Subject: 400 W servo motor for our small drive

We build servo drives and sell them with motors to makers of packaging machines and small robots. We need a three-phase AC servo motor with built-in encoder, 100,000 a year.

Ratings: 400 W, 1.27 N m continuous at 3000 r/min, 3.82 N m peak, 5000 r/min at most. Our 200 V drive gives 2.6 A continuously and 7.8 A at peak. The rating must hold in 40 °C air on an aluminium plate of 250 x 250 x 6 mm, with insulation to class B of IEC 60034-1. Axes crawl as well as race, so it must turn smoothly, with rotor inertia of at most 0.35e-4 kg m².

It bolts to the usual 60 mm square face: pilot 50 h7, 3 mm high, and four M5 screws on a 70 mm circle, fitted from the motor's side. Shaft: 14 h6, 30 mm long, with a 5 x 5 x 20 key and an M4 thread 15 mm deep. It takes 196 N across at mid-length and 68 N along, for 20,000 hours at rated speed.

Keep it within 145 mm behind the face, 50 mm from axis to the top of any lead outlet, and 1.8 kg. Body IP65, shaft exit and plugs excepted.

Leads are 300 mm, give or take 50, and get tugged. Power ends in a 2 x 2 plug, 4.2 mm pitch. A damaged power lead must be replaceable without opening the motor's ends. The encoder gives 2500 lines a turn through a nine-way plug (3 x 3, 4.14 mm pitch): 5 V, 0 V, screen and three pairs. After power-up the drive expects a quarter-second of silence, a quarter-second of pole signals, then A, B and Z.

Works cost should stay under 45 euros. We have machining, grinding, casting, moulding, winding, coating, welding and board assembly, presses that free one piece a stroke, and outside suppliers for forgings, extrusions, sintered parts and standard components.

## Design

**What the brief fixes**

The face and shaft are given. Lengths below count from the mounting face. The hard points are torque from 2.6 A inside a 60 mm square, heat under class B, and an encoder behind a hot motor. At 100,000 a year and 45 euros, the outer pieces must come near-finished from dies, with cutting only at fits, threads and joints.

**1. Magnets and winding that fit in 145 mm**

I choose neodymium magnets on the rotor. Ferrite has about 0.4 T of remanence against 1.4 T, so it would need more than three times the 54 mm stack, which alone fills the length.

Twelve teeth with one coil each face ten poles. A distributed four-pole winding would loop about 16 mm beyond each end: a quarter of the circumference at 20.5 mm radius is 32 mm, and half of that stands out. These bobbins need 5 mm. The other winding would make the 134.7 mm body about 157 mm long.

- Frequency: 5 pole pairs x 50 turns/s = 250 Hz. Hence 0.35 mm M270-35A stator sheet.
- Tooth flux: 1.5 T x 3.6 mm x 52.4 mm of iron = 0.283 mWb.
- Each phase has four coils of 48 turns. EMF: 4.44 x 250 x 192 x 0.283e-3 x 0.966 = 58.3 V.
- Torque at 2.6 A: 3 x 58.3 x 2.6 / 314 = 1.45 N m.
- Warm magnets weaken. At 100 °C a 50 mm stack would peak at 3.67 N m, short of 3.82, and give 1.24 continuously, short of 1.27. 54 mm raises the peak to 3.67 x 54 / 50 = 3.96, for more magnet and copper.
- At 5000 r/min the EMF between lines is 58.3 x 1.73 x 5/3 = 168 V; with the winding's drops the motor needs 185 V of the drive's 200.

**2. A stator that opens for its coils**

In a one-piece stator a needle must wind through the slots. Beside the inner cheek each coil side has only 1.7 mm, and a 2 mm lane between two coils would take about half of it from each. So the stator is divided. The teeth of each layer hang together by 0.3 mm bridges, which saturate. Wound bobbins slide on from outside, and a yoke ring closes over dovetails with 0.01 mm of grip. Seven end sheets with 0.15 mm of play lead the tails in.

The bobbins are PBT-GF30 V0. Folded polyester liners part neighbouring coils and shut the slot from the yoke. A ring-shaped board joins the 24 coil ends in star.

**3. A light, smooth rotor**

Inertia in 1e-6 kg m²: magnets 14.7, core 9.3, shaft 4.7, balance plates 1.8, band and disc 0.7; together 0.31e-4. A rotor a tenth wider would add about two fifths and exceed the limit.

The rotor is 29.4 mm over its glass band in a 30.2 mm bore, leaving 0.4 mm of air. Cogging repeats every 360/60 = 6°, so the two magnet rows are staggered by 3°. One outline serves both packs: its key lies 1.5° off a pole, and the front pack is turned over. Rotor flux stands still, so cheaper 0.5 mm M400-50A will do.

**4. Bearings and shaft**

The front bearing is a 6202, held both ways. The rear 6000 slides against a 45 N wave washer, so heat cannot jam the shaft. Bearing centres are 82.7 mm apart and the load hangs 26 mm in front.

- Rear: 196 x 26 / 82.7 = 62 N. Front: 258 N.
- Front equivalent load with 113 N along the axis: about 370 N. Life: (7700/370)³ = 9,000 million turns, or 50,000 h at 3000 r/min.
- C45 shaft: about 4.8 N m at the 14.6 mm relief at the front bearing's rear edge gives 16 MPa. With 6 MPa of shear at peak torque and a notch factor of 3 that makes about 60, against some 250 MPa of endurance.

The rear bearing's 26 mm outside passes the stator bore and the board's 28 mm hole. It can therefore be pressed onto the bare rotor.

**5. A housing that carries heat away**

The housing is extruded 6063-T6. A casting with 1° of draft would change by 1.5 mm a side over 88.4 mm, where the wall round the stator thins to 2 mm. Corner channels let the M5 screws in.

The yoke is 56.1 mm in a 56 mm bore. At 180 °C the bore grows 0.21 mm and the stator drops in. At 100 °C about 0.05 mm of grip remains.

Flange, front cover, rear bracket and encoder cover are die-cast A380. Three O-rings lie on the spigots of flange and bracket, and the M3 end screws stand outside them.

**6. An encoder gap that heat does not close**

A 2500-line glass disc read at 14.3 mm radius has 36 µm lines and needs a 0.15 mm gap. With the disc on the shaft and the reader on the body, 60 K of heating shifts one by 11.5e-6 x 103 x 60 = 0.07 mm, nearly half the gap. So the encoder has its own pair of 6800 bearings. A stamped spring plate holds it against turning and lets it follow the shaft.

The board switches its three pairs from pole signals to A, B and Z. The silence and the pole signals last 0.24 s each.

**7. Leads that can be tugged and changed**

The power lead leaves flat toward the shaft, which keeps its outlet low. Its three phases end in a plug that passes through a window in the housing; the earth lug sits beside it. Two screws free the outlet. A crimped ring on each lead is wider than its outlet's hole and takes the pull. The encoder cores have slack for lifting the cover.

**Making**

- Die casting, then machining: flange, both covers, bracket, encoder base.
- Extrusion, sawn, bored, tapped and anodised: housing.
- Progressive dies: laminations, balance plates, spring plate. Teeth, yoke and rotor have separate dies because the presses free one piece a stroke. This costs strip.
- Turning: shaft, with ground seats, and encoder hub.
- Moulding: bobbins, dust ring, outlets, grommets.
- Die cutting: liners, label.
- Etched boards: ring board and encoder board.
- Bought: magnets, band, wire, pins, bearings, disc, optics, plugs, seals and screws.

**Assembly**

1. Wind the bobbins, fit them to the teeth, press on the yoke, solder the ring board, test and varnish.
2. Heat the housing and drop the stator onto its shoulder, its notch on the pin.
3. Build and balance the rotor; press on the rear bearing.
4. Fit the rotor to flange and front bearing, add circlip and front cover, and guide it through the stator.
5. Fit the wave washer and bracket, then the power lead.
6. Push on the encoder. With direct current holding the rotor, turn the hub to the pole edge and tighten its bolt. Trim the body within 8° each way.
7. Plug in the encoder lead, close the cover, fit its outlet, test and label.

**Check against the brief**

- Continuous torque: not shown yet. With magnets at 100 °C the 1.45 N m at 2.6 A falls as the peak does, to 1.45 x 3.96 / 4.28 = 1.34, but the 2.46 A that the overload trip allows gives only 1.27, from which iron and friction still take their share; to be tested warm.
- Peak torque: not certain yet, 4.28 N m cold and 3.96 with magnets at 100 °C. The 4% in hand rests on an estimate, so it too is to be tested warm. If either torque falls short, the stack must grow; inertia allows about 3 mm.
- 5000 r/min: open, for 185 V leaves only 15 V for the drive's own losses. The buyer must tell its highest output; below 185 V it must weaken the field. To be tested.
- Class B: to be tested. When warm, 1.27 N m before iron loss and friction takes 2.6 x 1.27 / 1.34 = 2.46 A. Copper then loses 3 x 2.46² x 2.73 ohm (1.95 ohm a phase when cold) = 50 W. The estimated rise is 80 K of the 85 allowed, uncertain by 12 K; above 85 K this too calls for the longer stack. A steady 2.6 A would lose 55 W and pass the limit, so the rating stays at 1.27 N m and the drive's overload trip must be set to 2.46 A.
- Smooth running: to be tested.
- Inertia: met, 0.31e-4, or 0.33e-4 kg m² with the bearings' inner rings, of 0.35e-4 allowed.
- Shaft loads: met, 60 MPa against 250. Bearing fatigue life: met, 50,000 h against 20,000. Grease life: not shown; it must be worked out at the bearings' running temperature, and the grease specified to suit.
- Length: met, 134.7 mm of 145. Outlet height: met, 42.4 mm of 50. Mass: met, 1.66 kg of 1.8.
- Mounting face, shaft and plugs: met. Pilot 50 h7 x 3, four 5.5 mm holes on 70; shaft 14 h6 x 30, key 5 x 5 x 20, M4 x 15; plugs 2 x 2 at 4.2 and 3 x 3 at 4.14 mm.
- Leads: length met, 300 ± 50 mm; pull to be tested.
- Power lead exchange: met. The encoder lead needs its cover off.
- Encoder lines: met, 2500. Start sequence: to be tested.
- IP65: to be tested.
- 45 euros: not costed; every piece and the assembly must be priced before dies are ordered. Die castings, the extruded housing, the thicker rotor strip and one rotor die for both packs serve it.

Another weak spot is the encoder board, estimated at 102 °C beside a connector rated for 105 °C; to be measured together with the winding's rise, at full load in 40 °C air on the 250 x 250 x 6 mm plate. If it passes 105 °C, a connector with a higher rating must replace this one.

design.py (build123d, millimetres) builds the pieces and their assembly, and ends with product, the parts list, where each made piece names the folder of its shop programs. Its other words: bodies: what moves as one, the first standing still; joins: how the copies of a body hold; joints: a tree, each at 0 in the pose drawn; flexible: thin and springy; cables: drawn only; order: each copy with the way it comes from, and how far; show: about six seconds of the product at work; stands: false if it is held, hung or bolted down; mounted: what a wall, door or bench holds; beside: lies by the product; in_place: wound, tied or threaded where it sits; yearly: how many are made in a year; spec: the ratings, loads, sizes and flows of such a product; drives: what moves each axis; tools: tool points with their payload. Part 1 of 2:

FILE: design.py
"""AC servo motor, 60 mm frame: 400 W, 3000 r/min, 1.27 N m, 12 teeth, 10 poles, optical encoder of 2500 lines.

Round pieces are built about z, which points to the rear, with y up. A name that ends in _AT is a distance behind the mounting face.
"""
from math import copysign, cos, radians, sin, tan

from build123d import *


# Body: a square with a channel down each corner, which clears the mounting bolts
FRAME = 60
LENGTH = 134.7
FLAT = 40  # width of a side between two channels
RIB_R = 3
ROOT_R = 1.5
TIE = (17, 27)  # screws of flange and bracket, in a pinwheel
COVER_TIE = (-16, 26)  # screws of the encoder cover, in the other pinwheel
CORE_DRAFT = 3
CORE_R = 0.8
LEAD_IN = 0.4

# Screws: pitch, clearance hole, head diameter and head height
PITCH = {2: 0.4, 2.5: 0.45, 3: 0.5, 4: 0.7}
CLEAR = {2: 2.4, 2.5: 2.9, 3: 3.4}
PAN_HEAD = {2: (4, 1.6), 2.5: (5, 2.1), 3: (5.6, 2.4)}
TAP_LEAD = 3  # pitches that a blind hole is drilled past its thread
LOCK_WASHER = (6.2, 3.1, 0.8)  # DIN 127 B, M3

# Spigots, each with an O-ring
SPIGOT_L = 4.5
SPIGOT_PLAY = 0.03
CORD = 1.5
GROOVE_W = 2.1
GROOVE_DEPTH = 1.2
GROOVE_LAND = (SPIGOT_L - GROOVE_W) / 2

# Bearings: bore, outside, width and the inner ring's outside
FRONT_BEARING = (15, 35, 11, 21.4)  # 6202, fixed
REAR_BEARING = (10, 26, 8, 15.1)  # 6000, sliding; on the rotor, it passes through the stator and its connection board
ENCODER_BEARING = (10, 19, 5, 12.9)  # 6800
BEARING_FIT = 0.005  # over size, within k5 of both shaft seats: 1 to 9 um on 15, 1 to 7 um on 10
BEARING_PLAY = 0.01  # of the rear H6 bore
BOND_PLAY = 0.02  # for retaining compound: the fixed bearing's outer ring, and the encoder's thin rings
FRONT_BEARING_AT = 5.5
REAR_BEARING_AT = 89.7
WAVE_WASHER = (25.6, 21, 0.35, 1.5)  # outside, inside, sheet and working height; 2.3 high when free
PRELOAD_WASHER = (18.6, 15.3, 0.25, 1)  # between the encoder's outer rings: 25 N; 1.9 high when free
FRONT_CLIP = (14.3, 2.2, 3.6, 1.7)  # DIN 471 15 x 1: groove, width, lug and plier hole
HUB_CLIP = (9.6, 1.8, 3.3, 1.5)  # DIN 471 10 x 1
CLIP_T = 1
CLIP_SLOT = 1.1

# Front flange: the 60 mm servo mounting face, pilot 50 h7, 4 x M5 on a circle of 70
FLANGE_T = 7.5
FLANGE_R = 5
FLANGE_DRAFT = 1
FLANGE_BREAK = 0.3  # chamfer round the mounting face, its pockets and its bolt holes
PILOT_D = 50
PILOT_H = 3
BOLT_CIRCLE = 70
BOLT_HOLE = 5.5
TIE_POCKET_W = 6.4
TIE_POCKET_DEPTH = 4.4
RECESS_D = 47
RECESS_DEPTH = 4
FLANGE_WEB_AT = 7  # back of the web round the bearing's hub
FLANGE_HUB_D = 40
FLANGE_HUB_AT = 18
FLANGE_LIP_D = 30  # shoulder behind the outer ring
FLANGE_RIM_D = 50  # inside of the spigot
FLANGE_RIB_W = 5
FLANGE_RIB_AT = 12

# Front cover: clamps the fixed bearing
CAP_D = 46.8
CAP_T = 2
CAP_BOSS_D = 35
CAP_BOSS_R = 1
CAP_HOLE = 14.4
CAP_ROOM_D = 30.5
CAP_CIRCLE = 42
CAP_SCREW_ANGLES = (90, 210, 330)
CAP_THREAD = 5

# Housing
HOUSING_AT = 8.4
BRACKET_AT = 96.8
HOUSING_L = BRACKET_AT - HOUSING_AT
REAR_BORE = 54
TIE_THREAD = 9.5
WINDOW = (5, 10.6)  # for the winding's plug
WINDOW_R = 1.25
STATOR_PIN = (2, 3)  # ISO 2338; turns the stator so that its socket lies under the window
STATOR_PIN_AT = 76.3
LABEL = (41, 23, 0.1)
LABEL_R = 2
LABEL_AT = 63.2

# Rear bracket; its z counts from the housing's end
COVER_AT = 100.7
BRACKET_T = COVER_AT - BRACKET_AT
BRACKET_RIM_D = 48  # inside of the spigots
BRACKET_WEB = (1.9, 4.9)
BRACKET_HUB_D = 31
BRACKET_HUB_Z = REAR_BEARING_AT - BRACKET_AT - 0.5
BRACKET_FLOOR_Z = REAR_BEARING_AT - BRACKET_AT + REAR_BEARING[2] + WAVE_WASHER[3]
BRACKET_HOLE = 12
BRACKET_BOSS_W = 6
WING_SPAN = 43  # screws of the encoder's spring plate

# Encoder cover; its z counts from its mouth
COVER_PAD_D = 12
COVER_PAD_H = 0.3
COVER_L = LENGTH - COVER_PAD_H - COVER_AT
COVER_DRAFT = 1.5
COVER_EDGE_R = 1
COVER_SEAM = 0.3  # chamfer round its mouth
COVER_END_T = 2.2
COVER_ROOM_D = 53.2
COVER_SEAT_L = SPIGOT_L + 0.5
COVER_SEAT_Z = 28.2  # under the heads of its screws
HEAD_POCKET_DEPTH = 4.5  # over the heads of the bracket's screws
HEAD_POCKET_GAP = 3.8  # from a screw's axis to the walls of its pocket
HEAD_POCKET_DRAFT = 3  # the die's halves shut on each other along these walls
COVER_CORE_PLACE = (16.3, 26.3)
COVER_CORE = (4.6, 14)  # diameter and depth of the holes that lighten its ribs

# Power outlet and its lead
POWER_AT = 84
POWER_BASE = (21.5, 24)
POWER_TOP = (20, 22)
POWER_LEAN = 0.55  # its top lies so far forward: the front stands upright, the back slopes
POWER_H = 12.4
POWER_EDGE_R = 0.6
POWER_WALL = 1.7
POWER_FRONT = (1, 2.8)  # its front wall before the grommet's seat, and with it
POWER_SCREW_Y = 8.6
POWER_BOSS_W = 5.3
POWER_POCKET_W = 7
POWER_SEAT_Z = 8.4
POWER_LEAD_D = 6.4
POWER_LEAD_Z = 5.2
POWER_HOLE = 6.6
POWER_SLIT = 2.4  # under the lead
POWER_SLOT_W = 8.6  # the grommet's seat
OUTLET_LIP = 0.8  # rim round the gasket
GASKET_T = 1.5
GASKET_SQUEEZE = 0.3
GASKET_OPENING = ((-1, -5.9), (8.8, 4.6))  # corners of the way for plug and earth lug
COLLAR = (10, 2)  # width and thickness of the grommet behind the outlet's wall
EARTH = (5.65, 6.9)  # the earth screw in the housing's top, from the outlet's middle
EARTH_TURN = -82  # the way its lug points
LEAD_RING = (7.4, 3, 10)  # diameter, length and width over the ears of the ring that takes the lead's pull

# Encoder outlet and its lead
SIGNAL_AT = 126.2
SIGNAL_BASE = (15.4, 18)
SIGNAL_H = 8.8
SIGNAL_R = 2.2
SIGNAL_EDGE_R = 1.5
SIGNAL_DRAFT = 2
SIGNAL_SCREW = (5, 6.3)
SIGNAL_SCREWS = [(side * SIGNAL_SCREW[0], -side * SIGNAL_SCREW[1]) for side in (-1, 1)]
SIGNAL_NOTCH_R = 2.3
SIGNAL_SEAT_Z = 5.8
SIGNAL_THREAD = 4.8
SIGNAL_TAP_LEAD = 1.5
SIGNAL_RIB = (4.6, 6.5)  # width and depth of the ribs in the cover that keep its screw holes blind
SIGNAL_LEAD_D = 5.8
SIGNAL_CORE_D = 0.9  # 0.13 mm2
SIGNAL_HOLE = 6
BUSH = (10.2, 9.8, 3.6)  # the grommet's seat: mouth, floor and depth
BUSH_SQUEEZE = 0.6
SIGNAL_RING = (6.8, 3, 9.2)  # diameter, length and width over the ears of the ring that takes the lead's pull and twist
RING_PLAY = 0.2

# Stator
STATOR_SHEET = 0.35  # thin, for the flux alternates at 250 Hz at rated speed
STACK = 54  # 50 would fall short of the peak torque when the magnets are warm
LAYERS = round(STACK / STATOR_SHEET)
INTERLOCK = (1, 0.2)  # diameter and height of the half-sheared pegs by which the die stacks the sheets
STACK_AT = 23.5
STATOR_D = 56
SHRINK_FIT = 0.1  # still grips when the housing is hot
STATOR_BORE = 30.2
TEETH = 12
FIRST_TOOTH = 15
TOOTH_W = 3.6  # 1.5 T, and 1.8 at peak current
SHOE_X = 16  # shoulder of a tooth's shoe
SHOE_W = 5.4
BRIDGE = 0.3  # so thin that it saturates; a thicker one shorts the magnets
BRIDGE_ANGLE = 4  # so short that it doesn't twist in the die
YOKE_X = 25  # flat that a tooth stands on
TOOTH_PEG_X = 21
YOKE_PEG = (26.6, 8.5)  # radius, and angle from every other tooth
TAIL_W = (2.4, 2.9)  # a dovetail: at its neck and at its end
TAIL_L = 1
TAIL_GRIP = 0.01  # across its flanks, which draw the tooth's shoulders onto the yoke
TAIL_PLAY = 0.02  # at its end
YOKE_END_LAYERS = 7  # the sheets that go over the tails first
YOKE_END_PLAY = 0.15  # their lead-in, all round
PIN_NOTCH = (2.1, 1.1)  # width and depth of their notch for the housing's pin
WELD_GROOVE = (2, 0.4)  # diameter and depth
BOBBIN_WALL = 0.8  # of its tube and outer cheek, at their thickest
INNER_CHEEK = 1  # with the shoe's shoulder, 2.5 of creepage
BOBBIN_PLAY = 0.05
BOBBIN_R = 0.4  # half a wall: in the corners of its window, and where its tube meets the cheeks
STACK_PLAY = 0.45  # at each end of a bobbin's window; its round corners leave the tooth 0.2 of it
BOBBIN_END = 5  # its outer cheek beyond the stack; the connection board lies on it
CHEEK_X = YOKE_X - 0.25  # back of the outer cheek
COIL_X = (SHOE_X + INNER_CHEEK, CHEEK_X - BOBBIN_WALL)
LINER_T = 0.125  # polyester film, class B
LINER_R = 0.15
LINER = (9.4, 3, STACK + 9)  # its leg between the coils, its flange before the yoke, its length: 3 of creepage to iron and to the next phase
LINER_FOLD = 90 + 180 / TEETH
LINER_GAP = 0.02  # from a liner to the middle of the slot
SLOT_GAP = 0.16  # from a bobbin or coil to the middle of the slot
WIRE_D = 0.53  # 0.6 over the enamel; layers of 11, 11, 11, 8, 5 and 2 turns, with 0.1 to spare over each; four coils a phase: 1.95 ohm, 0.52 N m/A when warm
TERMINAL_BLOCK = (14.7, 6.6, 0.7, 3.7)  # on the inner cheek: its inner face and width, and how far its foot and top lie beyond the stack
TERMINAL = (15.85, 2)  # place of a bobbin's pins: the start at -y, the finish at +y
TERMINAL_PIN = (1, 6)
TERMINAL_DEPTH = 2.2
TERMINAL_GRIP = 0.01  # on the shank; its knurl, which cuts into the hole's wall, isn't drawn
WIRE_SLOT = (1, 0.6)  # width and depth of the groove that leads the start down to the first layer
BOARD_T = 1.6
RING_BOARD = (52, 28)
RING_BOARD_AT = STACK_AT + STACK + BOBBIN_END
PAD_AT = RING_BOARD_AT + BOARD_T
COIL_PAD_HOLE = 1.4
WINDING_SOCKET = (11.4, 7.3, 5)
WINDING_ROOM = (9.2, 6, 3.6)
WINDING_PLUG = (9.6, 5.2, 4)  # its body, which stands 1 out of the housing
WINDING_PLACE = (-0.8, 22.15)  # the socket's middle on the board
WINDING_PITCH = 3
PHASE_PADS = [(WINDING_PLACE[0] + k * WINDING_PITCH, WINDING_PLACE[1] - 1) for k in (1, 0, -1)]  # U, V, W
PHASE_PAD_HOLE = 1
WINDOW_PLACE = (PAD_AT + WINDING_SOCKET[2] / 2, WINDING_PLACE[0])
CORE_D = 1.8  # a core of the power lead, 0.75 mm2

# Rotor
POLES = 10
ROTOR_SHEET = 0.5
ROTOR_CORE_D = 23
ROTOR_RIB = (0.6, 0.4)  # width and height of the ribs between the magnets
ROTOR_KEY = (3, 0.8)  # width and height of the key in the core's bore
ROTOR_KEY_PLAY = 0.06
ROTOR_PEG_R = 9.8
MAGNET_L = 26.7  # leaves 0.6 between the rows, for packs that come out short
MAGNET_T = 3
MAGNET_EDGE = 2.9
MAGNET_ARC = 32
STAGGER = 3  # between the two rows: half a cogging period. The key lies half of it off a pole, and the front pack is turned over
BAND_T = 0.2
PLATE_D = 28
PLATE_T = 2
PLATE_HOLES = (10, 2, 21.5)  # count, diameter and circle, for balancing putty

# Shaft: end 14 h6 x 30 with a DIN 6885 keyway and an M4 thread
SHAFT_D = 14
SHAFT_OUT = 30
SHAFT_CHAMFER = 1
KEY = (5, 20)
KEYWAY_DEPTH = 3
KEYWAY_ANGLE = -90
END_THREAD = 15
FRONT_SEAT_AT = 2.8
COLLAR_D = 19
CORE_SEAT_D = 15  # knurled
KNURL_FIT = 0.08
CORE_KEYWAY = (ROTOR_KEY[0] + ROTOR_KEY_PLAY, CORE_SEAT_D / 2 - ROTOR_KEY[1] - 0.1)  # width, and its floor from the axis
RELIEF = 0.2  # depth of the grooves at ground shoulders
NECK_D = 14
STUB_D = 9
STUB_AT = 103.5
TAIL_D = 6  # carries the encoder's hub
TAIL_FIT = 0.02
SHAFT_END_AT = 114.3
TAIL_THREAD = 9

# Encoder; the z of its base and hub counts from the base's nose
ENCODER_TURN = 180  # its socket opens away from the outlet, which leaves the cores slack for lifting the cover
SPRING_AT = COVER_AT + SPIGOT_L
SPRING_T = 0.3
SPRING_FRAME = (40.6, 38, 47)  # length, width, and the circle that takes off its corners
SPRING_WINDOW = (24.4, 32)  # width and circle of the opening that the ears' links span
SPRING_GAP = (1.7, 21.6)  # the slots behind the wings' links
SPRING_LINK = 0.6  # width of the links: 250 and 190 N/mm across the shaft, 420 N m/rad about it
SPRING_R = 0.4
WING_W = 5
WING_SLOT = 2.7
EAR_D = 4.8
EAR_HOLE = 2.2
TRIM = 8  # degrees each way that the encoder turns in its wings' slots: 40 electrical
EAR_SPAN = 25.4
EAR_THREAD = 5
BASE_AT = SPRING_AT + SPRING_T
BASE_NOSE_D = 23
BASE_LIP = (17.4, 1)  # diameter and thickness of the shoulder before the bearings
BASE_FLANGE = (8.6, 12.6)
BASE_L = 13.4  # its end carries the slit plate, and is turned in one chucking with the bearings' shoulder
ENCODER_D = 37.2
LUG_CIRCLE = 39.6
LUG_D = 5.4
LUG_ANGLES = (30, 150, 270)
DUST_BORE = 34.6
DUST_PLAY = 0.2
HUB_FRONT_Z = -1.3
ENCODER_BEARING_Z = (BASE_LIP[1], BASE_LIP[1] + ENCODER_BEARING[2] + PRELOAD_WASHER[3])
HUB_SHOULDER_Z = ENCODER_BEARING_Z[1] + ENCODER_BEARING[2]
HUB_SHOULDER_D = 12.4
HUB_FLANGE = (17.5, 1.5)
HUB_FLOOR_T = 2.5
HUB_COLLAR = (9, 8, 2.5)  # diameter, width over its flats, and their height above the board
TRACK = (14.3, 315)  # radius and angle at which the disc is read
LAMP_CAN = (4.7, 5)
LAMP_HOLE = 4.75
LAMP_STOP = (4.2, 1)  # diameter and thickness of the aperture that the lamp stops on
SLIT = (4.8, 7, 0.5)
OPTICAL_GAP = 0.15  # chrome to chrome, +/-0.1 at worst; a beam within 1 degree blurs 5 um of the lines' 36
DISC = (33, 10, 1)
DISC_Z = BASE_L + SLIT[2] + OPTICAL_GAP
DETECTOR = (5, 5, 0.9)
DETECTOR_GAP = 0.6  # its diodes are larger than the slit plate's windows, so its place is not critical
SIGNAL_BOARD_Z = DISC_Z + DISC[2] + DETECTOR_GAP + DETECTOR[2]
HUB_END_Z = SIGNAL_BOARD_Z + BOARD_T + HUB_COLLAR[2]
SIGNAL_BOARD_D = 45
SIGNAL_BOARD_HOLE = 10
BOARD_SCREW_HOLE = 2.2
BOARD_NOTCH_D = 6
LAMP_PAD_R = 20.3
LAMP_PAD_ANGLES = (TRACK[1] - 5, TRACK[1] + 5)
LAMP_PAD_HOLE = 0.8
SOCKET = (14.5, 4.05, 4.25)  # JST GH, 9 ways
SOCKET_Y = 11
SOCKET_PITCH = 1.25
SOCKET_ROOM = (12.5, 3.4, 3)
SOCKET_PLUG = (12.5, 2.3, 4.15)

# Plugs at the ends of the leads, which are 300 +/- 50 long
POWER_PLUG = (10.5, 9.6, 4.2)  # length and width of the body, pitch; 2 x 2
SIGNAL_PLUG = (11.5, 14, 4.14)  # 3 x 3
PLUG_NOSE = (9.6, 3.7)
CLAMP = (19.5, 19)  # length and width of the encoder plug's cable clamp


def slope(degrees):
    return tan(radians(degrees))


def polar(radius, angle):
    return radius * cos(radians(angle)), radius * sin(radians(angle))


def pinwheel(place):
    x, y = place
    return [(x, y), (-y, x), (-x, -y), (y, -x)]


def tap_drill(size, thread, lead=TAP_LEAD):
    """Diameter and depth of the hole for a thread of that size and depth."""
    return size - PITCH[size], thread + lead * PITCH[size]


def section(points):
    """Half of a round piece's section, from (radius, z) points."""
    with BuildSketch(Plane.XZ) as half:
        with BuildLine():
            Polyline(*points, close=True)
        make_face()
    return half.sketch


def tapped_hole(size, thread, lead=TAP_LEAD):
    """A blind tapped hole, from z = 0 downward."""
    drill, depth = tap_drill(size, thread, lead)
    with BuildPart() as hole:
        revolve(section([(0, 0), (size / 2, 0), (size / 2, -thread), (drill / 2, -thread), (drill / 2, -depth), (0, -depth - drill / 2 * slope(20))]), Axis.Z)
    return hole.part


def spigot(bore, foot, way):
    """Outside of a spigot for that bore, from its foot to its chamfered end, with the O-ring's groove."""
    r, floor = (bore - SPIGOT_PLAY) / 2, bore / 2 - GROOVE_DEPTH
    steps = [(r, 0), (r, GROOVE_LAND), (floor, GROOVE_LAND), (floor, GROOVE_LAND + GROOVE_W), (r, GROOVE_LAND + GROOVE_W), (r, SPIGOT_L - LEAD_IN), (r - LEAD_IN, SPIGOT_L)]
    return [(radius, foot + way * z) for radius, z in steps]


def body_outline(plane=Plane.XY):
    """The section that housing, bracket and cover share."""
    half, flat = FRAME / 2, FLAT / 2
    root = (half**2 - flat**2) ** 0.5
    with BuildSketch(plane) as outline:
        with BuildLine():
            ends = zip(pinwheel((flat, root)), pinwheel((flat, half)), pinwheel((-flat, half)), pinwheel((-flat, root)), pinwheel((-root, flat)))
            for *side, next_root in ends:
                Polyline(*side)
                RadiusArc(side[-1], next_root, -half)
        make_face()
        fillet([v for v in outline.vertices() if Vector(v).length > half + 1], RIB_R)
        fillet([v for v in outline.vertices() if Vector(v).length < half + 0.01], ROOT_R)
    return outline.sketch


def open_slot(width, centre, angle, plane):
    """A round-ended pocket that runs from its centre out at that angle."""
    with BuildSketch(plane) as slot:
        with Locations(Location(centre, angle)):
            with Locations((width, 0)):
                SlotCenterToCenter(2 * width, width)
    return slot.sketch


def corner_pockets(place, plane):
    """Four pockets that take the corners off the ribs round a pinwheel of screws."""
    size = 5 * HEAD_POCKET_GAP
    centre = [c + (size / 2 - HEAD_POCKET_GAP) * (1 if c > 0 else -1) for c in place]
    with BuildSketch(plane) as pockets:
        with Locations(*pinwheel(centre)):
            RectangleRounded(size, size, HEAD_POCKET_GAP + 1)
    return pockets.sketch


def flange_bore():
    """Inside of the flange, from the pilot's end to the hub's: recess, bearing seat and shoulder."""
    recess, seat, shoulder = RECESS_D / 2, (FRONT_BEARING[1] + BOND_PLAY) / 2, FRONT_BEARING_AT + FRONT_BEARING[2]
    return [(recess + LEAD_IN / 2, -PILOT_H), (recess, -PILOT_H + LEAD_IN / 2), (recess, RECESS_DEPTH), (seat + LEAD_IN, RECESS_DEPTH), (seat, RECESS_DEPTH + LEAD_IN),
            (seat, shoulder), (FLANGE_LIP_D / 2, shoulder), (FLANGE_LIP_D / 2, FLANGE_HUB_AT)]


def flange_hollow():
    """The cored ring between the flange's hub and its spigot."""
    lean = slope(CORE_DRAFT)
    with BuildPart() as hollow:
        hub, rim = FLANGE_HUB_D / 2, FLANGE_RIM_D / 2
        deep = FLANGE_HUB_AT - FLANGE_WEB_AT
        revolve(section([(hub + deep * lean, FLANGE_WEB_AT), (rim - SPIGOT_L * lean, FLANGE_WEB_AT), (rim + (deep - SPIGOT_L) * lean, FLANGE_HUB_AT), (hub, FLANGE_HUB_AT)]), Axis.Z)
        with BuildSketch(Plane.XY.offset(FLANGE_RIB_AT)):  # ribs, which take the front cover's screws
            with PolarLocations(CAP_CIRCLE / 2, 3, CAP_SCREW_ANGLES[0]):
                Rectangle(2 * FLANGE_RIB_W, FLANGE_RIB_W)
        extrude(amount=FLANGE_WEB_AT - FLANGE_RIB_AT - 1, taper=-CORE_DRAFT, mode=Mode.SUBTRACT)
        fillet(hollow.edges().filter_by_position(Axis.Z, FLANGE_WEB_AT - 1, FLANGE_RIB_AT - 1), CORE_R)
    return hollow.part


def tie_pockets():
    """Pockets for the heads of the flange's screws, open to its edges."""
    with BuildPart() as pockets:
        for k, place in enumerate(pinwheel(TIE)):
            extrude(open_slot(TIE_POCKET_W, place, 90 * (k + 1), Plane.XY.offset(TIE_POCKET_DEPTH)), amount=-2 * TIE_POCKET_DEPTH, taper=-COVER_DRAFT)
    return pockets.part


def mounting_face(flange):
    """The face round the pilot that bears on the machine."""
    return flange.faces().filter_by(Plane.XY).filter_by_position(Axis.Z, -FLANGE_BREAK, FLANGE_BREAK)[0]


def make_front_flange():
    with BuildPart() as flange:
        with BuildSketch(Plane.XY.offset(FLANGE_T)):
            RectangleRounded(FRAME, FRAME, FLANGE_R)
        extrude(amount=-FLANGE_T, taper=FLANGE_DRAFT)
        extrude(body_outline(Plane.XY.offset(FLANGE_T)), amount=HOUSING_AT - FLANGE_T)
        pilot = [(0, -PILOT_H), (PILOT_D / 2 - LEAD_IN, -PILOT_H), (PILOT_D / 2, -PILOT_H + LEAD_IN), (PILOT_D / 2, 0)]
        rear = [(FLANGE_RIM_D / 2 - 1, HOUSING_AT + SPIGOT_L), (FLANGE_RIM_D / 2 - 1, FLANGE_HUB_AT), (0, FLANGE_HUB_AT)]
        revolve(section(pilot + spigot(STATOR_D, HOUSING_AT, 1) + rear), Axis.Z)
        add(flange_hollow(), mode=Mode.SUBTRACT)
        revolve(section([(0, -PILOT_H), *flange_bore(), (0, FLANGE_HUB_AT)]), Axis.Z, mode=Mode.SUBTRACT)
        add(tie_pockets(), mode=Mode.SUBTRACT)
        with PolarLocations(BOLT_CIRCLE / 2, 4, 45):
            Hole(BOLT_HOLE / 2)
        chamfer([edge for edge in mounting_face(flange).edges() if (edge @ 0).length > PILOT_D / 2 + 1], FLANGE_BREAK)
        with Locations(*pinwheel(TIE)):
            Hole(CLEAR[3] / 2)
        with Locations(*[Location((*polar(CAP_CIRCLE / 2, angle), RECESS_DEPTH), (180, 0, 0)) for angle in CAP_SCREW_ANGLES]):
            add(tapped_hole(2, CAP_THREAD), mode=Mode.SUBTRACT)
    return flange.part


def cap_section():
    """Section of the front cover: boss and rim in front, behind them the spigot that bears on the outer ring."""
    face, boss, ring, room = RECESS_DEPTH - CAP_T, CAP_BOSS_D / 2, FRONT_BEARING[1] / 2 - 0.05, CAP_ROOM_D / 2
    return [(0, 0), (boss, 0), (boss + face * slope(10), face), (CAP_D / 2, face), (CAP_D / 2, RECESS_DEPTH), (ring, RECESS_DEPTH), (ring, FRONT_BEARING_AT - LEAD_IN),
            (ring - LEAD_IN, FRONT_BEARING_AT), (room, FRONT_BEARING_AT), (room - 0.5, CAP_T + 0.5), (room - 1, CAP_T), (0, CAP_T)]


def cap_blank():
    """The front cover without its holes."""
    with BuildPart() as blank:
        revolve(section(cap_section()), Axis.Z)
        fillet(blank.faces().sort_by(Axis.Z)[0].edge(), CAP_BOSS_R)
    return blank.part


def make_front_cover():
    with BuildPart() as cap:
        add(cap_blank())
        Hole(CAP_HOLE / 2)
        with PolarLocations(CAP_CIRCLE / 2, 3, CAP_SCREW_ANGLES[0]):
            Hole(CLEAR[2] / 2)
    return cap.part


def housing_bore():
    """Inside of the housing: the stator's seat with its shoulder, then the seat of the bracket."""
    front, rear, shoulder = STATOR_D / 2, REAR_BORE / 2, STACK_AT + STACK - HOUSING_AT
    return [(front + LEAD_IN, 0), (front, LEAD_IN / slope(30)), (front, shoulder), (rear, shoulder), (rear, HOUSING_L - LEAD_IN / slope(30)), (rear + LEAD_IN, HOUSING_L)]


def make_housing():
    with BuildPart() as housing:
        extrude(body_outline(), amount=HOUSING_L)
        revolve(section([(0, 0), *housing_bore(), (0, HOUSING_L)]), Axis.Z, mode=Mode.SUBTRACT)
        with Locations(*[Location((x, y, 0), (180, 0, 0)) for x, y in pinwheel(TIE)]):
            add(tapped_hole(3, TIE_THREAD), mode=Mode.SUBTRACT)
        with Locations(*[(x, y, HOUSING_L) for x, y in pinwheel(TIE) + pinwheel(COVER_TIE)]):
            add(tapped_hole(3, TIE_THREAD), mode=Mode.SUBTRACT)
        with BuildSketch(Plane.ZX.offset(FRAME / 2)):  # under the power outlet
            with Locations((WINDOW_PLACE[0] - HOUSING_AT, WINDOW_PLACE[1])):
                RectangleRounded(*WINDOW, WINDOW_R)
            with Locations((STATOR_PIN_AT - HOUSING_AT, 0)):
                Circle(STATOR_PIN[0] / 2)
            with Locations((POWER_AT - HOUSING_AT, 0)):
                with Locations((0, -POWER_SCREW_Y), (0, POWER_SCREW_Y)):
                    Circle(2.5 / 2)
                with Locations(EARTH):
                    Circle(3 / 2)
        extrude(amount=-FRAME / 4, mode=Mode.SUBTRACT)
    return housing.part


def bracket_bore():
    """Inside of the bracket's hub: the bearing's sliding seat, the wave washer's floor and the shaft's hole."""
    seat = (REAR_BEARING[1] + BEARING_PLAY) / 2
    return [(seat + LEAD_IN, BRACKET_HUB_Z), (seat, BRACKET_HUB_Z + LEAD_IN), (seat, BRACKET_FLOOR_Z), (BRACKET_HOLE / 2, BRACKET_FLOOR_Z), (BRACKET_HOLE / 2, BRACKET_WEB[1])]


def bracket_hollows():
    """The cored rooms before and behind the bracket's web, with the bosses that stand in them."""
    lean, rim, hub = slope(CORE_DRAFT), BRACKET_RIM_D / 2, BRACKET_HUB_D / 2
    front, rear = BRACKET_WEB
    deep, top = front - BRACKET_HUB_Z, BRACKET_T + SPIGOT_L + 1
    with BuildPart() as hollows:
        revolve(section([(hub + deep * lean, front), (rim, front), (rim + deep * lean, BRACKET_HUB_Z), (hub, BRACKET_HUB_Z)]), Axis.Z)
        revolve(section([(0, rear), (rim, rear), (rim + (top - rear) * lean, top), (0, top)]), Axis.Z)
        for angle in (0, 180):  # for the wings of the encoder's spring plate
            extrude(open_slot(BRACKET_BOSS_W, polar(WING_SPAN / 2, angle), angle, Plane.XY.offset(BRACKET_T + SPIGOT_L)), amount=-SPIGOT_L, taper=-CORE_DRAFT, mode=Mode.SUBTRACT)
        fillet(hollows.edges().filter_by_position(Axis.Z, 1 - SPIGOT_L, BRACKET_T + SPIGOT_L - 1), CORE_R)
    return hollows.part


def make_rear_bracket():
    with BuildPart() as bracket:
        extrude(body_outline(), amount=BRACKET_T)
        hub = [(0, BRACKET_HUB_Z), (BRACKET_HUB_D / 2 + 1, BRACKET_HUB_Z), (BRACKET_HUB_D / 2 + 1, -SPIGOT_L)]
        revolve(section(hub + spigot(REAR_BORE, 0, -1)[::-1] + spigot(REAR_BORE, BRACKET_T, 1) + [(0, BRACKET_T + SPIGOT_L)]), Axis.Z)
        add(bracket_hollows(), mode=Mode.SUBTRACT)
        revolve(section([(0, BRACKET_HUB_Z), *bracket_bore(), (0, BRACKET_WEB[1])]), Axis.Z, mode=Mode.SUBTRACT)
        with Locations(*pinwheel(TIE), *pinwheel(COVER_TIE)):
            Hole(CLEAR[3] / 2)
        with BuildSketch(Plane.XY.offset(BRACKET_T + SPIGOT_L)):
            with GridLocations(WING_SPAN, 0, 2, 1):
                Circle(2.5 / 2)
        extrude(amount=BRACKET_WEB[0] - BRACKET_T - SPIGOT_L - 1, mode=Mode.SUBTRACT)
    return bracket.part


def signal_seat():
    """The place of the encoder outlet on the cover's sloping top, in the cover's coordinates."""
    z = SIGNAL_AT - COVER_AT
    return Plane((0, FRAME / 2 - z * slope(COVER_DRAFT), z), x_dir=(0, -slope(COVER_DRAFT), 1), z_dir=(0, 1, slope(COVER_DRAFT)))


def cover_room():
    """The cored inside of the encoder cover."""
    deep = COVER_L - COVER_END_T
    with BuildPart() as room:
        Cone(COVER_ROOM_D / 2, COVER_ROOM_D / 2 - deep * slope(COVER_DRAFT), deep, align=(Align.CENTER, Align.CENTER, Align.MIN))
        fillet(room.edges().filter_by(GeomType.CIRCLE).sort_by(Axis.Z)[-1], 1)
        wide, thick = SIGNAL_RIB
        for along, across in SIGNAL_SCREWS:  # ribs under the outlet's screws
            z = SIGNAL_AT - COVER_AT + along - 3
            centre = (across, FRAME / 2 - z * slope(COVER_DRAFT) - thick + wide / 2)
            extrude(open_slot(wide, centre, 90, Plane.XY.offset(z)), amount=COVER_L - z, taper=-COVER_DRAFT, mode=Mode.SUBTRACT)
    return room.part


def cover_shell():
    """The encoder cover as it is cast."""
    with BuildPart() as shell:
        extrude(body_outline(), amount=COVER_L, taper=COVER_DRAFT)
        fillet(shell.faces().sort_by(Axis.Z)[-1].edges(), COVER_EDGE_R)
        chamfer(shell.faces().sort_by(Axis.Z)[0].edges(), COVER_SEAM)
        with BuildSketch(Plane.XY.offset(COVER_L)):
            Circle(COVER_PAD_D / 2)
        extrude(amount=COVER_PAD_H)
        add(cover_room(), mode=Mode.SUBTRACT)
        extrude(corner_pockets(COVER_TIE, Plane.XY.offset(COVER_SEAT_Z)), amount=COVER_L, taper=-COVER_DRAFT, mode=Mode.SUBTRACT)
        extrude(corner_pockets(TIE, Plane.XY.offset(HEAD_POCKET_DEPTH)), amount=-2 * HEAD_POCKET_DEPTH, taper=-HEAD_POCKET_DRAFT, mode=Mode.SUBTRACT)
        with BuildSketch(Plane.XY.offset(HEAD_POCKET_DEPTH)):
            with Locations(*pinwheel(COVER_CORE_PLACE)):
                Circle(COVER_CORE[0] / 2)
        extrude(amount=COVER_CORE[1], taper=COVER_DRAFT, mode=Mode.SUBTRACT)
    return shell.part


def cover_seat():
    """The bored mouth of the cover, which slides over the O-ring."""
    return [(REAR_BORE / 2 + LEAD_IN, 0), (REAR_BORE / 2, LEAD_IN / slope(30)), (REAR_BORE / 2, COVER_SEAT_L)]


def make_encoder_cover():
    with BuildPart() as cover:
        add(cover_shell())
        revolve(section([(0, 0), *cover_seat(), (0, COVER_SEAT_L)]), Axis.Z, mode=Mode.SUBTRACT)
        with Locations(*pinwheel(COVER_TIE)):
            Hole(CLEAR[3] / 2)
        with Locations(signal_seat()):
            Hole(SIGNAL_HOLE / 2, SIGNAL_RIB[1])
            with Locations(*SIGNAL_SCREWS):
                add(tapped_hole(2, SIGNAL_THREAD, SIGNAL_TAP_LEAD), mode=Mode.SUBTRACT)
    return cover.part


def power_block(inset, front=None):
    """The tapered body of the power outlet, that much inside its faces; front: how much inside its front, if that differs."""
    front = front or inset
    with BuildPart() as block:
        for z in (0, POWER_H - inset):
            length, width = (base + (top - base) * z / POWER_H for base, top in zip(POWER_BASE, POWER_TOP))
            with BuildSketch(Plane.XY.offset(z)):
                with Locations(((front - inset) / 2 - POWER_LEAN * z / POWER_H, 0)):
                    Rectangle(length - inset - front, width - 2 * inset)
        loft(ruled=True)
        fillet(block.edges().group_by(Axis.Z)[1] + block.edges().group_by(Axis.Z)[-1], POWER_EDGE_R)
    return block.part


def arch(width, x, lean=2):
    """An opening round the power lead that runs down to the housing, on the plane at x."""
    foot = width / 2 + POWER_LEAD_Z * slope(lean)
    with BuildSketch(Plane.YZ.offset(x)) as opening:
        with BuildLine():
            Polyline((-width / 2, POWER_LEAD_Z), (-foot, 0), (foot, 0), (width / 2, POWER_LEAD_Z))
            ThreePointArc((width / 2, POWER_LEAD_Z), (0, POWER_LEAD_Z + width / 2), (-width / 2, POWER_LEAD_Z))
        make_face()
    return opening.sketch


def power_pockets():
    """Pockets and holes of the power outlet's screws."""
    with BuildPart() as pockets:
        for side in (-1, 1):
            extrude(open_slot(POWER_POCKET_W, (0, side * POWER_SCREW_Y), 90 * side, Plane.XY.offset(POWER_SEAT_Z)), amount=POWER_H - POWER_SEAT_Z, taper=-6)
        with BuildSketch(Plane.XY.offset(POWER_SEAT_Z)):
            with GridLocations(0, 2 * POWER_SCREW_Y, 1, 2):
                Circle(CLEAR[2.5] / 2)
        extrude(amount=-POWER_SEAT_Z, taper=-0.5)
    return pockets.part


def power_room():
    """The inside of the power outlet, with the grommet's seat and the gasket's rebate."""
    under, (skin, front) = POWER_SEAT_Z - POWER_WALL, POWER_FRONT
    with BuildPart() as room:
        extrude(arch(POWER_SLOT_W, -POWER_BASE[0] / 2), amount=2 * front, dir=(1, 0, 0))
        add(power_block(skin), mode=Mode.INTERSECT)
        add(power_block(POWER_WALL, front))
        for side in (-1, 1):  # walls round the pockets, and bosses under them
            centre = (0, side * POWER_SCREW_Y)
            extrude(open_slot(POWER_POCKET_W + POWER_WALL + 1, centre, 90 * side, Plane.XY.offset(under)), amount=POWER_H - under, taper=-CORE_DRAFT, mode=Mode.SUBTRACT)
            extrude(open_slot(POWER_BOSS_W, centre, 90 * side, Plane.XY), amount=POWER_SEAT_Z, taper=-1, mode=Mode.SUBTRACT)
        with BuildSketch():
            RectangleRounded(POWER_BASE[0] - 2 * OUTLET_LIP, POWER_BASE[1] - 2 * OUTLET_LIP, 0.5)
        extrude(amount=GASKET_T - GASKET_SQUEEZE)
    return room.part


def lead_way(d, x0, x1):
    """A round way along the power lead."""
    with BuildPart() as way:
        with BuildSketch(Plane.YZ.offset(x0)):
            with Locations((0, POWER_LEAD_Z)):
                Circle(d / 2)
        extrude(amount=x1 - x0)
    return way.part


def make_power_outlet():
    with BuildPart() as outlet:
        add(power_block(0))
        add(power_room(), mode=Mode.SUBTRACT)
        add(power_pockets(), mode=Mode.SUBTRACT)
        add(lead_way(POWER_HOLE, -POWER_BASE[0] / 2, 0), mode=Mode.SUBTRACT)
        extrude(arch(POWER_SLIT, -POWER_BASE[0] / 2), amount=POWER_FRONT[1], dir=(1, 0, 0), mode=Mode.SUBTRACT)
    return outlet.part


def power_grommet_span():
    """The x of the grommet's front, and of both faces of its collar."""
    front, behind = (wall - POWER_TOP[0] / 2 - POWER_LEAN for wall in POWER_FRONT)
    return front, behind, behind + COLLAR[1]


def make_power_grommet():
    """Gasket and lead grip of the power outlet in one, drawn unsqueezed."""
    front, behind, back = power_grommet_span()
    (x0, y0), (x1, y1) = GASKET_OPENING
    with BuildPart() as grommet:
        with BuildSketch():
            RectangleRounded(POWER_BASE[0] - 2 * OUTLET_LIP - 0.2, POWER_BASE[1] - 2 * OUTLET_LIP - 0.2, 0.5)
            with GridLocations(0, 2 * POWER_SCREW_Y, 1, 2):
                Circle(2.6 / 2, mode=Mode.SUBTRACT)
            with Locations((x0, y0)):
                RectangleRounded(x1 - x0, y1 - y0, 1, align=Align.MIN, mode=Mode.SUBTRACT)
            with Locations((EARTH[0], y1)):
                SlotCenterToCenter(2 * (EARTH[1] - y1), 2 * (x1 - EARTH[0]), rotation=90, mode=Mode.SUBTRACT)
        extrude(amount=GASKET_T)
        extrude(arch(POWER_SLOT_W + 2 * GASKET_SQUEEZE, front), amount=behind - front, dir=(1, 0, 0))
        extrude(arch(COLLAR[0], behind), amount=COLLAR[1], dir=(1, 0, 0))
        add(lead_way(POWER_LEAD_D, front, back), mode=Mode.SUBTRACT)
    return grommet.part


def make_lead_ring(sizes, lead):
    """Crimped on a lead's jacket, and wider than the outlet's hole; it lies along x, its ears along y."""
    outside, length, ears = sizes
    with BuildPart() as ring:
        with BuildSketch(Plane.YZ):
            Circle(outside / 2)
            RectangleRounded(ears, outside - lead, 0.4)
            Circle(lead / 2, mode=Mode.SUBTRACT)
        extrude(amount=length)
    return ring.part


def make_encoder_outlet():
    notch, (mouth, floor, depth), (ring, length, ears) = 2 * PAN_HEAD[2][0], BUSH, SIGNAL_RING
    with BuildPart() as outlet:
        with BuildSketch():
            RectangleRounded(*SIGNAL_BASE, SIGNAL_R)
        extrude(amount=SIGNAL_H, taper=SIGNAL_DRAFT)
        fillet(outlet.faces().sort_by(Axis.Z)[-1].edges(), SIGNAL_EDGE_R)
        with BuildSketch(Plane.XY.offset(SIGNAL_SEAT_Z)):
            with Locations(*[tuple(c + copysign(notch / 2 - SIGNAL_NOTCH_R, c) for c in screw) for screw in SIGNAL_SCREWS]):
                RectangleRounded(notch, notch, SIGNAL_NOTCH_R)
        extrude(amount=SIGNAL_H - SIGNAL_SEAT_Z, taper=-SIGNAL_DRAFT, mode=Mode.SUBTRACT)
        revolve(section([(0, 0), (mouth / 2, 0), (floor / 2, depth), (SIGNAL_HOLE / 2 + 0.1, depth), (SIGNAL_HOLE / 2, SIGNAL_H), (0, SIGNAL_H)]), Axis.Z, mode=Mode.SUBTRACT)
        with BuildSketch(Plane.XY.offset(depth + length)):  # pocket for the crimped ring and its ears
            Circle((ring + RING_PLAY) / 2)
            Rectangle(ring - SIGNAL_LEAD_D + RING_PLAY, ears + RING_PLAY)
        extrude(amount=-length, taper=-1, mode=Mode.SUBTRACT)
        with BuildSketch():  # screw holes, and cores in the other two corners
            with GridLocations(2 * SIGNAL_SCREW[0], 2 * SIGNAL_SCREW[1], 2, 2):
                Circle(CLEAR[2] / 2)
        extrude(amount=SIGNAL_SEAT_Z + 0.5, taper=0.5, mode=Mode.SUBTRACT)
    return outlet.part


def make_encoder_grommet():
    """A cone that the outlet squeezes onto the cover and round the lead, drawn unsqueezed."""
    mouth, floor, depth = BUSH
    with BuildPart() as grommet:
        Cone(mouth / 2, floor / 2, depth + BUSH_SQUEEZE, align=(Align.CENTER, Align.CENTER, Align.MIN))
        Hole(SIGNAL_LEAD_D / 2)
    return grommet.part


def make_label():
    with BuildPart() as label:
        with BuildSketch():
            RectangleRounded(*LABEL[:2], LABEL_R)
        extrude(amount=LABEL[2])
    return label.part


def shaft_profile():
    """Outside of the shaft, from its tip to its tail."""
    end, front, collar, core, neck = SHAFT_D / 2, (FRONT_BEARING[0] + BEARING_FIT) / 2, COLLAR_D / 2, (CORE_SEAT_D + KNURL_FIT) / 2, NECK_D / 2
    rear, stub, tail = (REAR_BEARING[0] + BEARING_FIT) / 2, STUB_D / 2, (TAIL_D - TAIL_FIT) / 2
    shoulder, core_from, core_to = FRONT_BEARING_AT + FRONT_BEARING[2], STACK_AT - PLATE_T, STACK_AT + STACK + PLATE_T
    rear_to = REAR_BEARING_AT + REAR_BEARING[2]
    return [(end - SHAFT_CHAMFER, -SHAFT_OUT), (end, -SHAFT_OUT + SHAFT_CHAMFER), (end, FRONT_SEAT_AT - 0.5), (front, FRONT_SEAT_AT),
            (front, shoulder), (collar, shoulder), (collar, core_from), (core, core_from), (core, core_to + 0.5), (neck, core_to + 2),
            (neck, REAR_BEARING_AT), (rear, REAR_BEARING_AT), (rear, rear_to), (stub, rear_to + 1), (stub, STUB_AT),
            (tail, STUB_AT), (tail, SHAFT_END_AT - LEAD_IN), (tail - LEAD_IN, SHAFT_END_AT)]


def shaft_grooves():
    """Floor diameter and front edge of the circlip's groove, and of the reliefs at the front bearing, the core, the rear bearing and the tail."""
    return [(FRONT_CLIP[0], FRONT_BEARING_AT - CLIP_SLOT), (FRONT_BEARING[0] - 2 * RELIEF, FRONT_BEARING_AT + FRONT_BEARING[2] - CLIP_SLOT),
            (CORE_SEAT_D - 2 * RELIEF, STACK_AT - PLATE_T), (REAR_BEARING[0] - 2 * RELIEF, REAR_BEARING_AT), (TAIL_D - 2 * RELIEF, STUB_AT)]


def make_shaft():
    width, length = KEY
    with BuildPart() as shaft:
        revolve(section([(0, -SHAFT_OUT), *shaft_profile(), (0, SHAFT_END_AT)]), Axis.Z)
        for floor, z in shaft_grooves():
            revolve(section([(floor / 2, z), (floor / 2 + 1, z), (floor / 2 + 1, z + CLIP_SLOT), (floor / 2, z + CLIP_SLOT)]), Axis.Z, mode=Mode.SUBTRACT)
        with BuildSketch(Plane.YZ.offset(SHAFT_D / 2 - KEYWAY_DEPTH)):  # open at the tip
            with Locations((0, -SHAFT_OUT)):
                SlotOverall(2 * length, width, rotation=90)
        extrude(amount=KEYWAY_DEPTH, mode=Mode.SUBTRACT)
        with BuildSketch(Plane.YZ.offset(CORE_KEYWAY[1])):  # for the core's key, open through the neck
            with Locations((0, (STACK_AT + REAR_BEARING_AT) / 2)):
                SlotCenterToCenter(REAR_BEARING_AT - STACK_AT, CORE_KEYWAY[0], rotation=90)
        extrude(amount=KEYWAY_DEPTH, mode=Mode.SUBTRACT)
        with Locations(Location((0, 0, -SHAFT_OUT), (180, 0, 0))):
            add(tapped_hole(4, END_THREAD), mode=Mode.SUBTRACT)
        with Locations((0, 0, SHAFT_END_AT)):
            add(tapped_hole(3, TAIL_THREAD), mode=Mode.SUBTRACT)
    return shaft.part


def make_cap_screw(length):
    """ISO 4762 M3."""
    with BuildPart() as screw:
        revolve(section([(0, -length), (1.15, -length), (1.5, 0.35 - length), (1.5, 0), (2.75, 0), (2.75, 2.7), (2.5, 3), (0, 3)]), Axis.Z)
        with BuildSketch(Plane.XY.offset(3)):
            RegularPolygon(1.25, 6, major_radius=False)
        extrude(amount=-1.65, mode=Mode.SUBTRACT)
    return screw.part

def make_pan_screw(size, length):
    """ISO 7045, cross recess."""
    (head, high), tip = PAN_HEAD[size], 0.12 * size
    with BuildPart() as screw:
        revolve(section([(0, -length), (size / 2 - tip, -length), (size / 2, tip - length), (size / 2, 0), (head / 2, 0), (head / 2, high), (0, high)]), Axis.Z)
        fillet(screw.edges().sort_by(Axis.Z)[-1], 0.55 * high)
        with BuildSketch(Plane.XY.offset(high)):
            Rectangle(size, size / 4)
            Rectangle(size / 4, size)
        extrude(amount=-0.6 * high, mode=Mode.SUBTRACT)
    return screw.part


def tooth_outline():
    """Corners of one tooth along +x, from the bridge before it to the bridge after it."""
    half = [(YOKE_X + TAIL_L, TAIL_W[1] / 2), (YOKE_X, TAIL_W[0] / 2), (YOKE_X, TOOTH_W / 2), (SHOE_X, TOOTH_W / 2), (SHOE_X, SHOE_W / 2),
            polar(STATOR_BORE / 2 + BRIDGE, (360 / TEETH - BRIDGE_ANGLE) / 2)]
    return [(x, -y) for x, y in half[::-1]] + half


def all_round(points, count):
    """The points, repeated that many times about the axis."""
    return [tuple(Vector(p).rotate(Axis.Z, 360 * k / count))[:2] for k in range(count) for p in points]


def yoke_outline(play=0):
    """Corners of the yoke's opening: a flat for each tooth, with a dovetail notch for its tail, and that play all round."""
    flare, neck = (TAIL_W[1] - TAIL_W[0]) / 2 / TAIL_L, (TAIL_W[0] - TAIL_GRIP) / 2 + play
    mouth, floor = [(YOKE_X + deep, neck + deep * flare) for deep in (play, TAIL_L + TAIL_PLAY + play)]
    return all_round([(mouth[0], -mouth[1]), (floor[0], -floor[1]), floor, mouth, (mouth[0], slot_half(mouth[0]))], TEETH)


def pegs(places, z):
    """Half-shears at those places: on top of a sheet they stand as pegs, and from below they leave pits."""
    d, high = INTERLOCK
    with BuildPart() as shears:
        with Locations(*[(x, y, z) for x, y in places]):
            Cylinder(d / 2, high, align=(Align.CENTER, Align.CENTER, Align.MIN))
    return shears.part


def tooth_pegs():
    return all_round([(TOOTH_PEG_X, 0)], TEETH)


def yoke_pegs():
    return all_round([polar(*YOKE_PEG)], TEETH // 2)


def rotor_pegs():
    return all_round([(ROTOR_PEG_R, 0)], POLES // 2)


def make_tooth_lamination():
    """The twelve teeth of a layer, which hang together by thin bridges instead of being loose"""
    with BuildPart() as lamination:
        with BuildSketch():
            Polygon(*all_round(tooth_outline(), TEETH), align=None)
            Circle(STATOR_BORE / 2, mode=Mode.SUBTRACT)
        extrude(amount=STATOR_SHEET)
        add(pegs(tooth_pegs(), STATOR_SHEET))
        add(pegs(tooth_pegs(), 0), mode=Mode.SUBTRACT)
    return lamination.part


def yoke_sheet(play):
    groove, depth = WELD_GROOVE
    with BuildPart() as sheet:
        with BuildSketch():
            Circle((STATOR_D + SHRINK_FIT) / 2)
            Polygon(*yoke_outline(play), align=None, mode=Mode.SUBTRACT)
            with PolarLocations(STATOR_D / 2 + groove / 2 - depth, TEETH // 2):  # for the stack's welds
                Circle(groove / 2, mode=Mode.SUBTRACT)
        extrude(amount=STATOR_SHEET)
        add(pegs(yoke_pegs(), STATOR_SHEET))
        add(pegs(yoke_pegs(), 0), mode=Mode.SUBTRACT)
    return sheet.part


def make_yoke_lamination():
    return yoke_sheet(0)


def pin_notch():
    """Corners of the notch for the housing's pin; the sheets lie face down, which brings it to the top."""
    wide, deep = PIN_NOTCH
    corners = [(STATOR_D / 2 + out, side * wide / 2) for out, side in ((-deep, -1), (deep, -1), (deep, 1), (-deep, 1))]
    return [tuple(Vector(corner).rotate(Axis.Z, FIRST_TOOTH - 90))[:2] for corner in corners]


def make_yoke_end_lamination():
    """Leads the teeth's tails into the yoke, and takes the housing's pin."""
    with BuildPart() as lamination:
        add(yoke_sheet(YOKE_END_PLAY))
        with BuildSketch():
            Polygon(*pin_notch(), align=None)
        extrude(amount=STATOR_SHEET, mode=Mode.SUBTRACT)
    return lamination.part


def slot_half(x):
    """From a tooth's centre line to the middle of the slot, x from the axis."""
    return x * slope(180 / TEETH)


def round_tooth(x, build):
    """An outline that lies that far outside the bobbin's window, x from the axis."""
    with BuildSketch(Plane.YZ.offset(x)) as outline:
        Rectangle(TOOTH_W + 2 * (BOBBIN_PLAY + build), STACK + 2 * (STACK_PLAY + build))
        fillet(outline.vertices(), BOBBIN_R + build)
    return outline.sketch


def bobbin_window():
    """The opening that a bobbin has for its tooth."""
    with BuildPart() as window:
        extrude(round_tooth(SHOE_X, 0), amount=YOKE_X - SHOE_X, taper=-0.5)
    return window.part


def terminal_holes():
    """What a bobbin's rear end has for its two pins and for the start of its wire."""
    top, (wide, deep) = STACK / 2 + TERMINAL_BLOCK[3], WIRE_SLOT
    with BuildPart() as holes:
        with BuildSketch(Plane.XY.offset(top)):
            with Locations((TERMINAL[0], 0)), GridLocations(0, 2 * TERMINAL[1], 1, 2):
                Circle((TERMINAL_PIN[0] - TERMINAL_GRIP) / 2)
        extrude(amount=-TERMINAL_DEPTH)
        with BuildSketch(Plane.XY.offset(top)):
            with Locations((COIL_X[0], 0)):
                Rectangle(2 * deep, wide)
        extrude(amount=STACK_PLAY + BOBBIN_WALL - TERMINAL_BLOCK[3], taper=1)
    return holes.part


def make_bobbin():
    """Stands on the tooth along +x, about the middle of the stack."""
    lean, (inner, outer), (face, width, foot, top) = 0.05, COIL_X, TERMINAL_BLOCK
    with BuildPart() as bobbin:
        for near, far, widest, beyond in ((SHOE_X, inner, inner - lean, top), (outer, CHEEK_X, outer + lean, BOBBIN_END)):  # the two cheeks
            half = [(near + lean, slot_half(near + lean) - SLOT_GAP), (far - lean, slot_half(widest) - SLOT_GAP)]
            with BuildSketch():
                Polygon((near, 0), *[(x, -y) for x, y in half], (far, 0), *half[::-1], align=None)
            extrude(amount=STACK / 2 + beyond, both=True)
            fillet([edge for edge in bobbin.edges(Select.LAST) if edge.length < 2], beyond / 5)
        extrude(round_tooth(inner - 2 * lean, BOBBIN_WALL), amount=outer - inner + 4 * lean)
        fillet(bobbin.edges(Select.NEW), BOBBIN_R)
        with BuildSketch(Plane.XY.offset(STACK / 2 + foot)):  # block for the pins
            Polygon((face, 0), (face + lean, -width / 2), (inner - 2 * lean, -width / 2), (inner - 2 * lean, width / 2), (face + lean, width / 2), align=None)
        extrude(amount=top - foot)
        add(bobbin_window(), mode=Mode.SUBTRACT)
        add(terminal_holes(), mode=Mode.SUBTRACT)
    return bobbin.part


def make_slot_liner():
    """Covers one side of a coil; its flange folds behind the outer cheek and shuts the slot off from the yoke. The leg lies along -x."""
    leg, flange, length = LINER
    with BuildPart() as liner:
        with BuildSketch(Plane.XZ):
            with BuildLine():
                fold = CenterArc((0, LINER_T + LINER_R), LINER_R + LINER_T / 2, -90, LINER_FOLD)
                Line(fold @ 0, (-leg, LINER_T / 2))
                PolarLine(fold @ 1, flange, LINER_FOLD)
            trace(line_width=LINER_T)
        extrude(amount=length / 2, both=True)
    return liner.part


def make_pin(d, length):
    """A dowel or terminal pin, pointed at both ends."""
    with BuildPart() as pin:
        Cylinder(d / 2, length, align=(Align.CENTER, Align.CENTER, Align.MIN))
        chamfer(pin.edges().filter_by(GeomType.CIRCLE), 0.2)
    return pin.part


def make_coil():
    """48 turns that cross over at the front end, both ends wrapped round the bobbin's pins; drawn as one body that fills the room up to the liners"""
    (inner, outer), (x, y), top = COIL_X, TERMINAL, STACK / 2 + TERMINAL_BLOCK[3]
    over, groove, first_layer = top + 0.6 * WIRE_D, inner - 0.4 * WIRE_D, STACK / 2 + STACK_PLAY + BOBBIN_WALL + 0.6 * WIRE_D
    start = [(x, -y, over), (groove, 0, over), (groove, 0, first_layer), (inner + 1, 0, first_layer)]
    finish = [(x, y, over), (outer - 2, y, over), (outer - 1, y, first_layer + 1)]
    with BuildPart() as coil:
        loft([round_tooth(x, slot_half(x) - SLOT_GAP - TOOTH_W / 2 - BOBBIN_PLAY) for x in COIL_X], ruled=True)
        extrude(round_tooth(inner, BOBBIN_WALL), amount=outer - inner, mode=Mode.SUBTRACT)
        fillet([edge for side in coil.faces().filter_by(Plane.YZ) for edge in side.inner_wires()[0].edges()], BOBBIN_R)
        for points in (start, finish):
            with BuildLine() as end:
                FilletPolyline(*points, radius=0.8 * WIRE_D)
            with BuildSketch(Plane(points[0], z_dir=Vector(points[1]) - Vector(points[0]))):
                Circle(WIRE_D / 2)
            sweep(path=end.wire())
        with Locations((x, -y, top), (x, y, top)):
            Cylinder(TERMINAL_PIN[0] / 2 + WIRE_D, 2 * WIRE_D, align=(Align.CENTER, Align.CENTER, Align.MIN))
            Cylinder(TERMINAL_PIN[0] / 2, 2 * WIRE_D, align=(Align.CENTER, Align.CENTER, Align.MIN), mode=Mode.SUBTRACT)
    return coil.part


def terminals():
    """Places of all bobbins' pins about the axis: start and finish, tooth by tooth."""
    x, y = TERMINAL
    return [tuple(Vector(place).rotate(Axis.Z, FIRST_TOOTH))[:2] for place in all_round([(x, -y), (x, y)], TEETH)]


def make_connection_board():
    """Joins the coils into three phases in star."""
    with BuildPart() as board:
        with BuildSketch():
            Circle(RING_BOARD[0] / 2)
            Circle(RING_BOARD[1] / 2, mode=Mode.SUBTRACT)
        extrude(amount=BOARD_T)
        with Locations(*terminals()):
            Hole(COIL_PAD_HOLE / 2)
        with Locations(*PHASE_PADS):
            Hole(PHASE_PAD_HOLE / 2)
    return board.part


def rotor_outline():
    """A sheet of the rotor's core: ribs between the magnets, and a key in its bore."""
    (wide, high), (key_w, key_h) = ROTOR_RIB, ROTOR_KEY
    with BuildSketch() as outline:
        Circle(ROTOR_CORE_D / 2)
        with PolarLocations(ROTOR_CORE_D / 2, POLES, 180 / POLES):
            Rectangle(2 * high, wide)
        Circle(CORE_SEAT_D / 2, mode=Mode.SUBTRACT)
        with PolarLocations(CORE_SEAT_D / 2, 1, STAGGER / 2):
            RectangleRounded(2 * key_h, key_w, ROTOR_SHEET / 2)
    return outline.sketch


def make_rotor_lamination():
    with BuildPart() as lamination:
        extrude(rotor_outline(), amount=ROTOR_SHEET)
        add(pegs(rotor_pegs(), ROTOR_SHEET))
        add(pegs(rotor_pegs(), 0), mode=Mode.SUBTRACT)
    return lamination.part


def make_rotor_end_lamination():
    """Pierced where the others have pegs, so that a pack ends flat."""
    with BuildPart() as lamination:
        extrude(rotor_outline(), amount=ROTOR_SHEET)
        with Locations(*rotor_pegs()):
            Hole(INTERLOCK[0] / 2)
    return lamination.part


def make_magnet():
    """A crowned arc, magnetised across its thickness; north and south take turns round the rotor."""
    seat, half = ROTOR_CORE_D / 2, MAGNET_ARC / 2
    with BuildPart() as magnet:
        with BuildSketch():
            with BuildLine():
                under = ThreePointArc(polar(seat, -half), (seat, 0), polar(seat, half))
                crown = ThreePointArc(polar(seat + MAGNET_EDGE, -half), (seat + MAGNET_T, 0), polar(seat + MAGNET_EDGE, half))
                Line(under @ 0, crown @ 0)
                Line(under @ 1, crown @ 1)
            make_face()
        extrude(amount=MAGNET_L, dir=(0, 0, 1))
    return magnet.part


def make_ring(outside, inside, length):
    with BuildPart() as ring:
        with BuildSketch():
            Circle(outside / 2)
            Circle(inside / 2, mode=Mode.SUBTRACT)
        extrude(amount=length)
    return ring.part


def make_magnet_band():
    crowns = ROTOR_CORE_D + 2 * MAGNET_T
    return make_ring(crowns + 2 * BAND_T, crowns, STACK)


def make_balance_plate():
    count, hole, circle = PLATE_HOLES
    with BuildPart() as plate:
        add(make_ring(PLATE_D, CORE_SEAT_D, PLATE_T))
        with PolarLocations(circle / 2, count):
            Hole(hole / 2)
    return plate.part


def ball_track(bearing, play):
    """The room that a bearing's balls sweep."""
    bore, outside, width, _ = bearing
    with BuildPart() as track:
        with Locations((0, 0, width / 2)):
            Torus((bore + outside) / 4, 0.15 * (outside - bore) + play)
    return track.part


def make_inner_ring(bearing):
    bore, _, width, land = bearing
    with BuildPart() as ring:
        add(make_ring(land, bore, width))
        chamfer(ring.edges().filter_by(GeomType.CIRCLE).group_by(SortBy.RADIUS)[0], 0.3)
        add(ball_track(bearing, 0.03), mode=Mode.SUBTRACT)
    return ring.part


def make_outer_ring(bearing):
    """With its balls and both seals."""
    _, outside, width, land = bearing
    with BuildPart() as ring:
        add(make_ring(outside, land + 0.2, width))
        chamfer(ring.edges().filter_by(GeomType.CIRCLE).group_by(SortBy.RADIUS)[-1], 0.3)
        add(ball_track(bearing, 0))
    return ring.part


def make_circlip(sizes):
    groove, wide, lug, hole = sizes
    inner, across = groove / 2, 0.9 * lug
    with BuildPart() as clip:
        with BuildSketch():
            with Locations((0, 0.2 * wide)):
                Circle(inner + 0.8 * wide)
            with GridLocations(2 * across, 0, 2, 1):
                Rectangle(lug, inner + lug, align=(Align.CENTER, Align.MAX))
            Circle(inner + lug, mode=Mode.INTERSECT)
            Circle(inner, mode=Mode.SUBTRACT)
            Rectangle(2 * across - lug, 2 * (inner + lug), align=(Align.CENTER, Align.MAX), mode=Mode.SUBTRACT)
            with Locations((0, -(((inner + lug - hole) ** 2 - across**2) ** 0.5))), GridLocations(2 * across, 0, 2, 1):
                Circle(hole / 2, mode=Mode.SUBTRACT)
        extrude(amount=CLIP_T)
    return clip.part


def make_wave_washer(sizes):
    outside, inside, sheet, high = sizes
    wave = (high - sheet) / 2
    rims = [Edge.make_spline([(*polar(d / 2, a), wave + wave * cos(radians(3 * a))) for a in range(0, 360, 10)], periodic=True) for d in (inside, outside)]
    with BuildPart() as washer:
        extrude(Face.make_surface_from_curves(*rims), amount=sheet, dir=(0, 0, 1))
    return washer.part
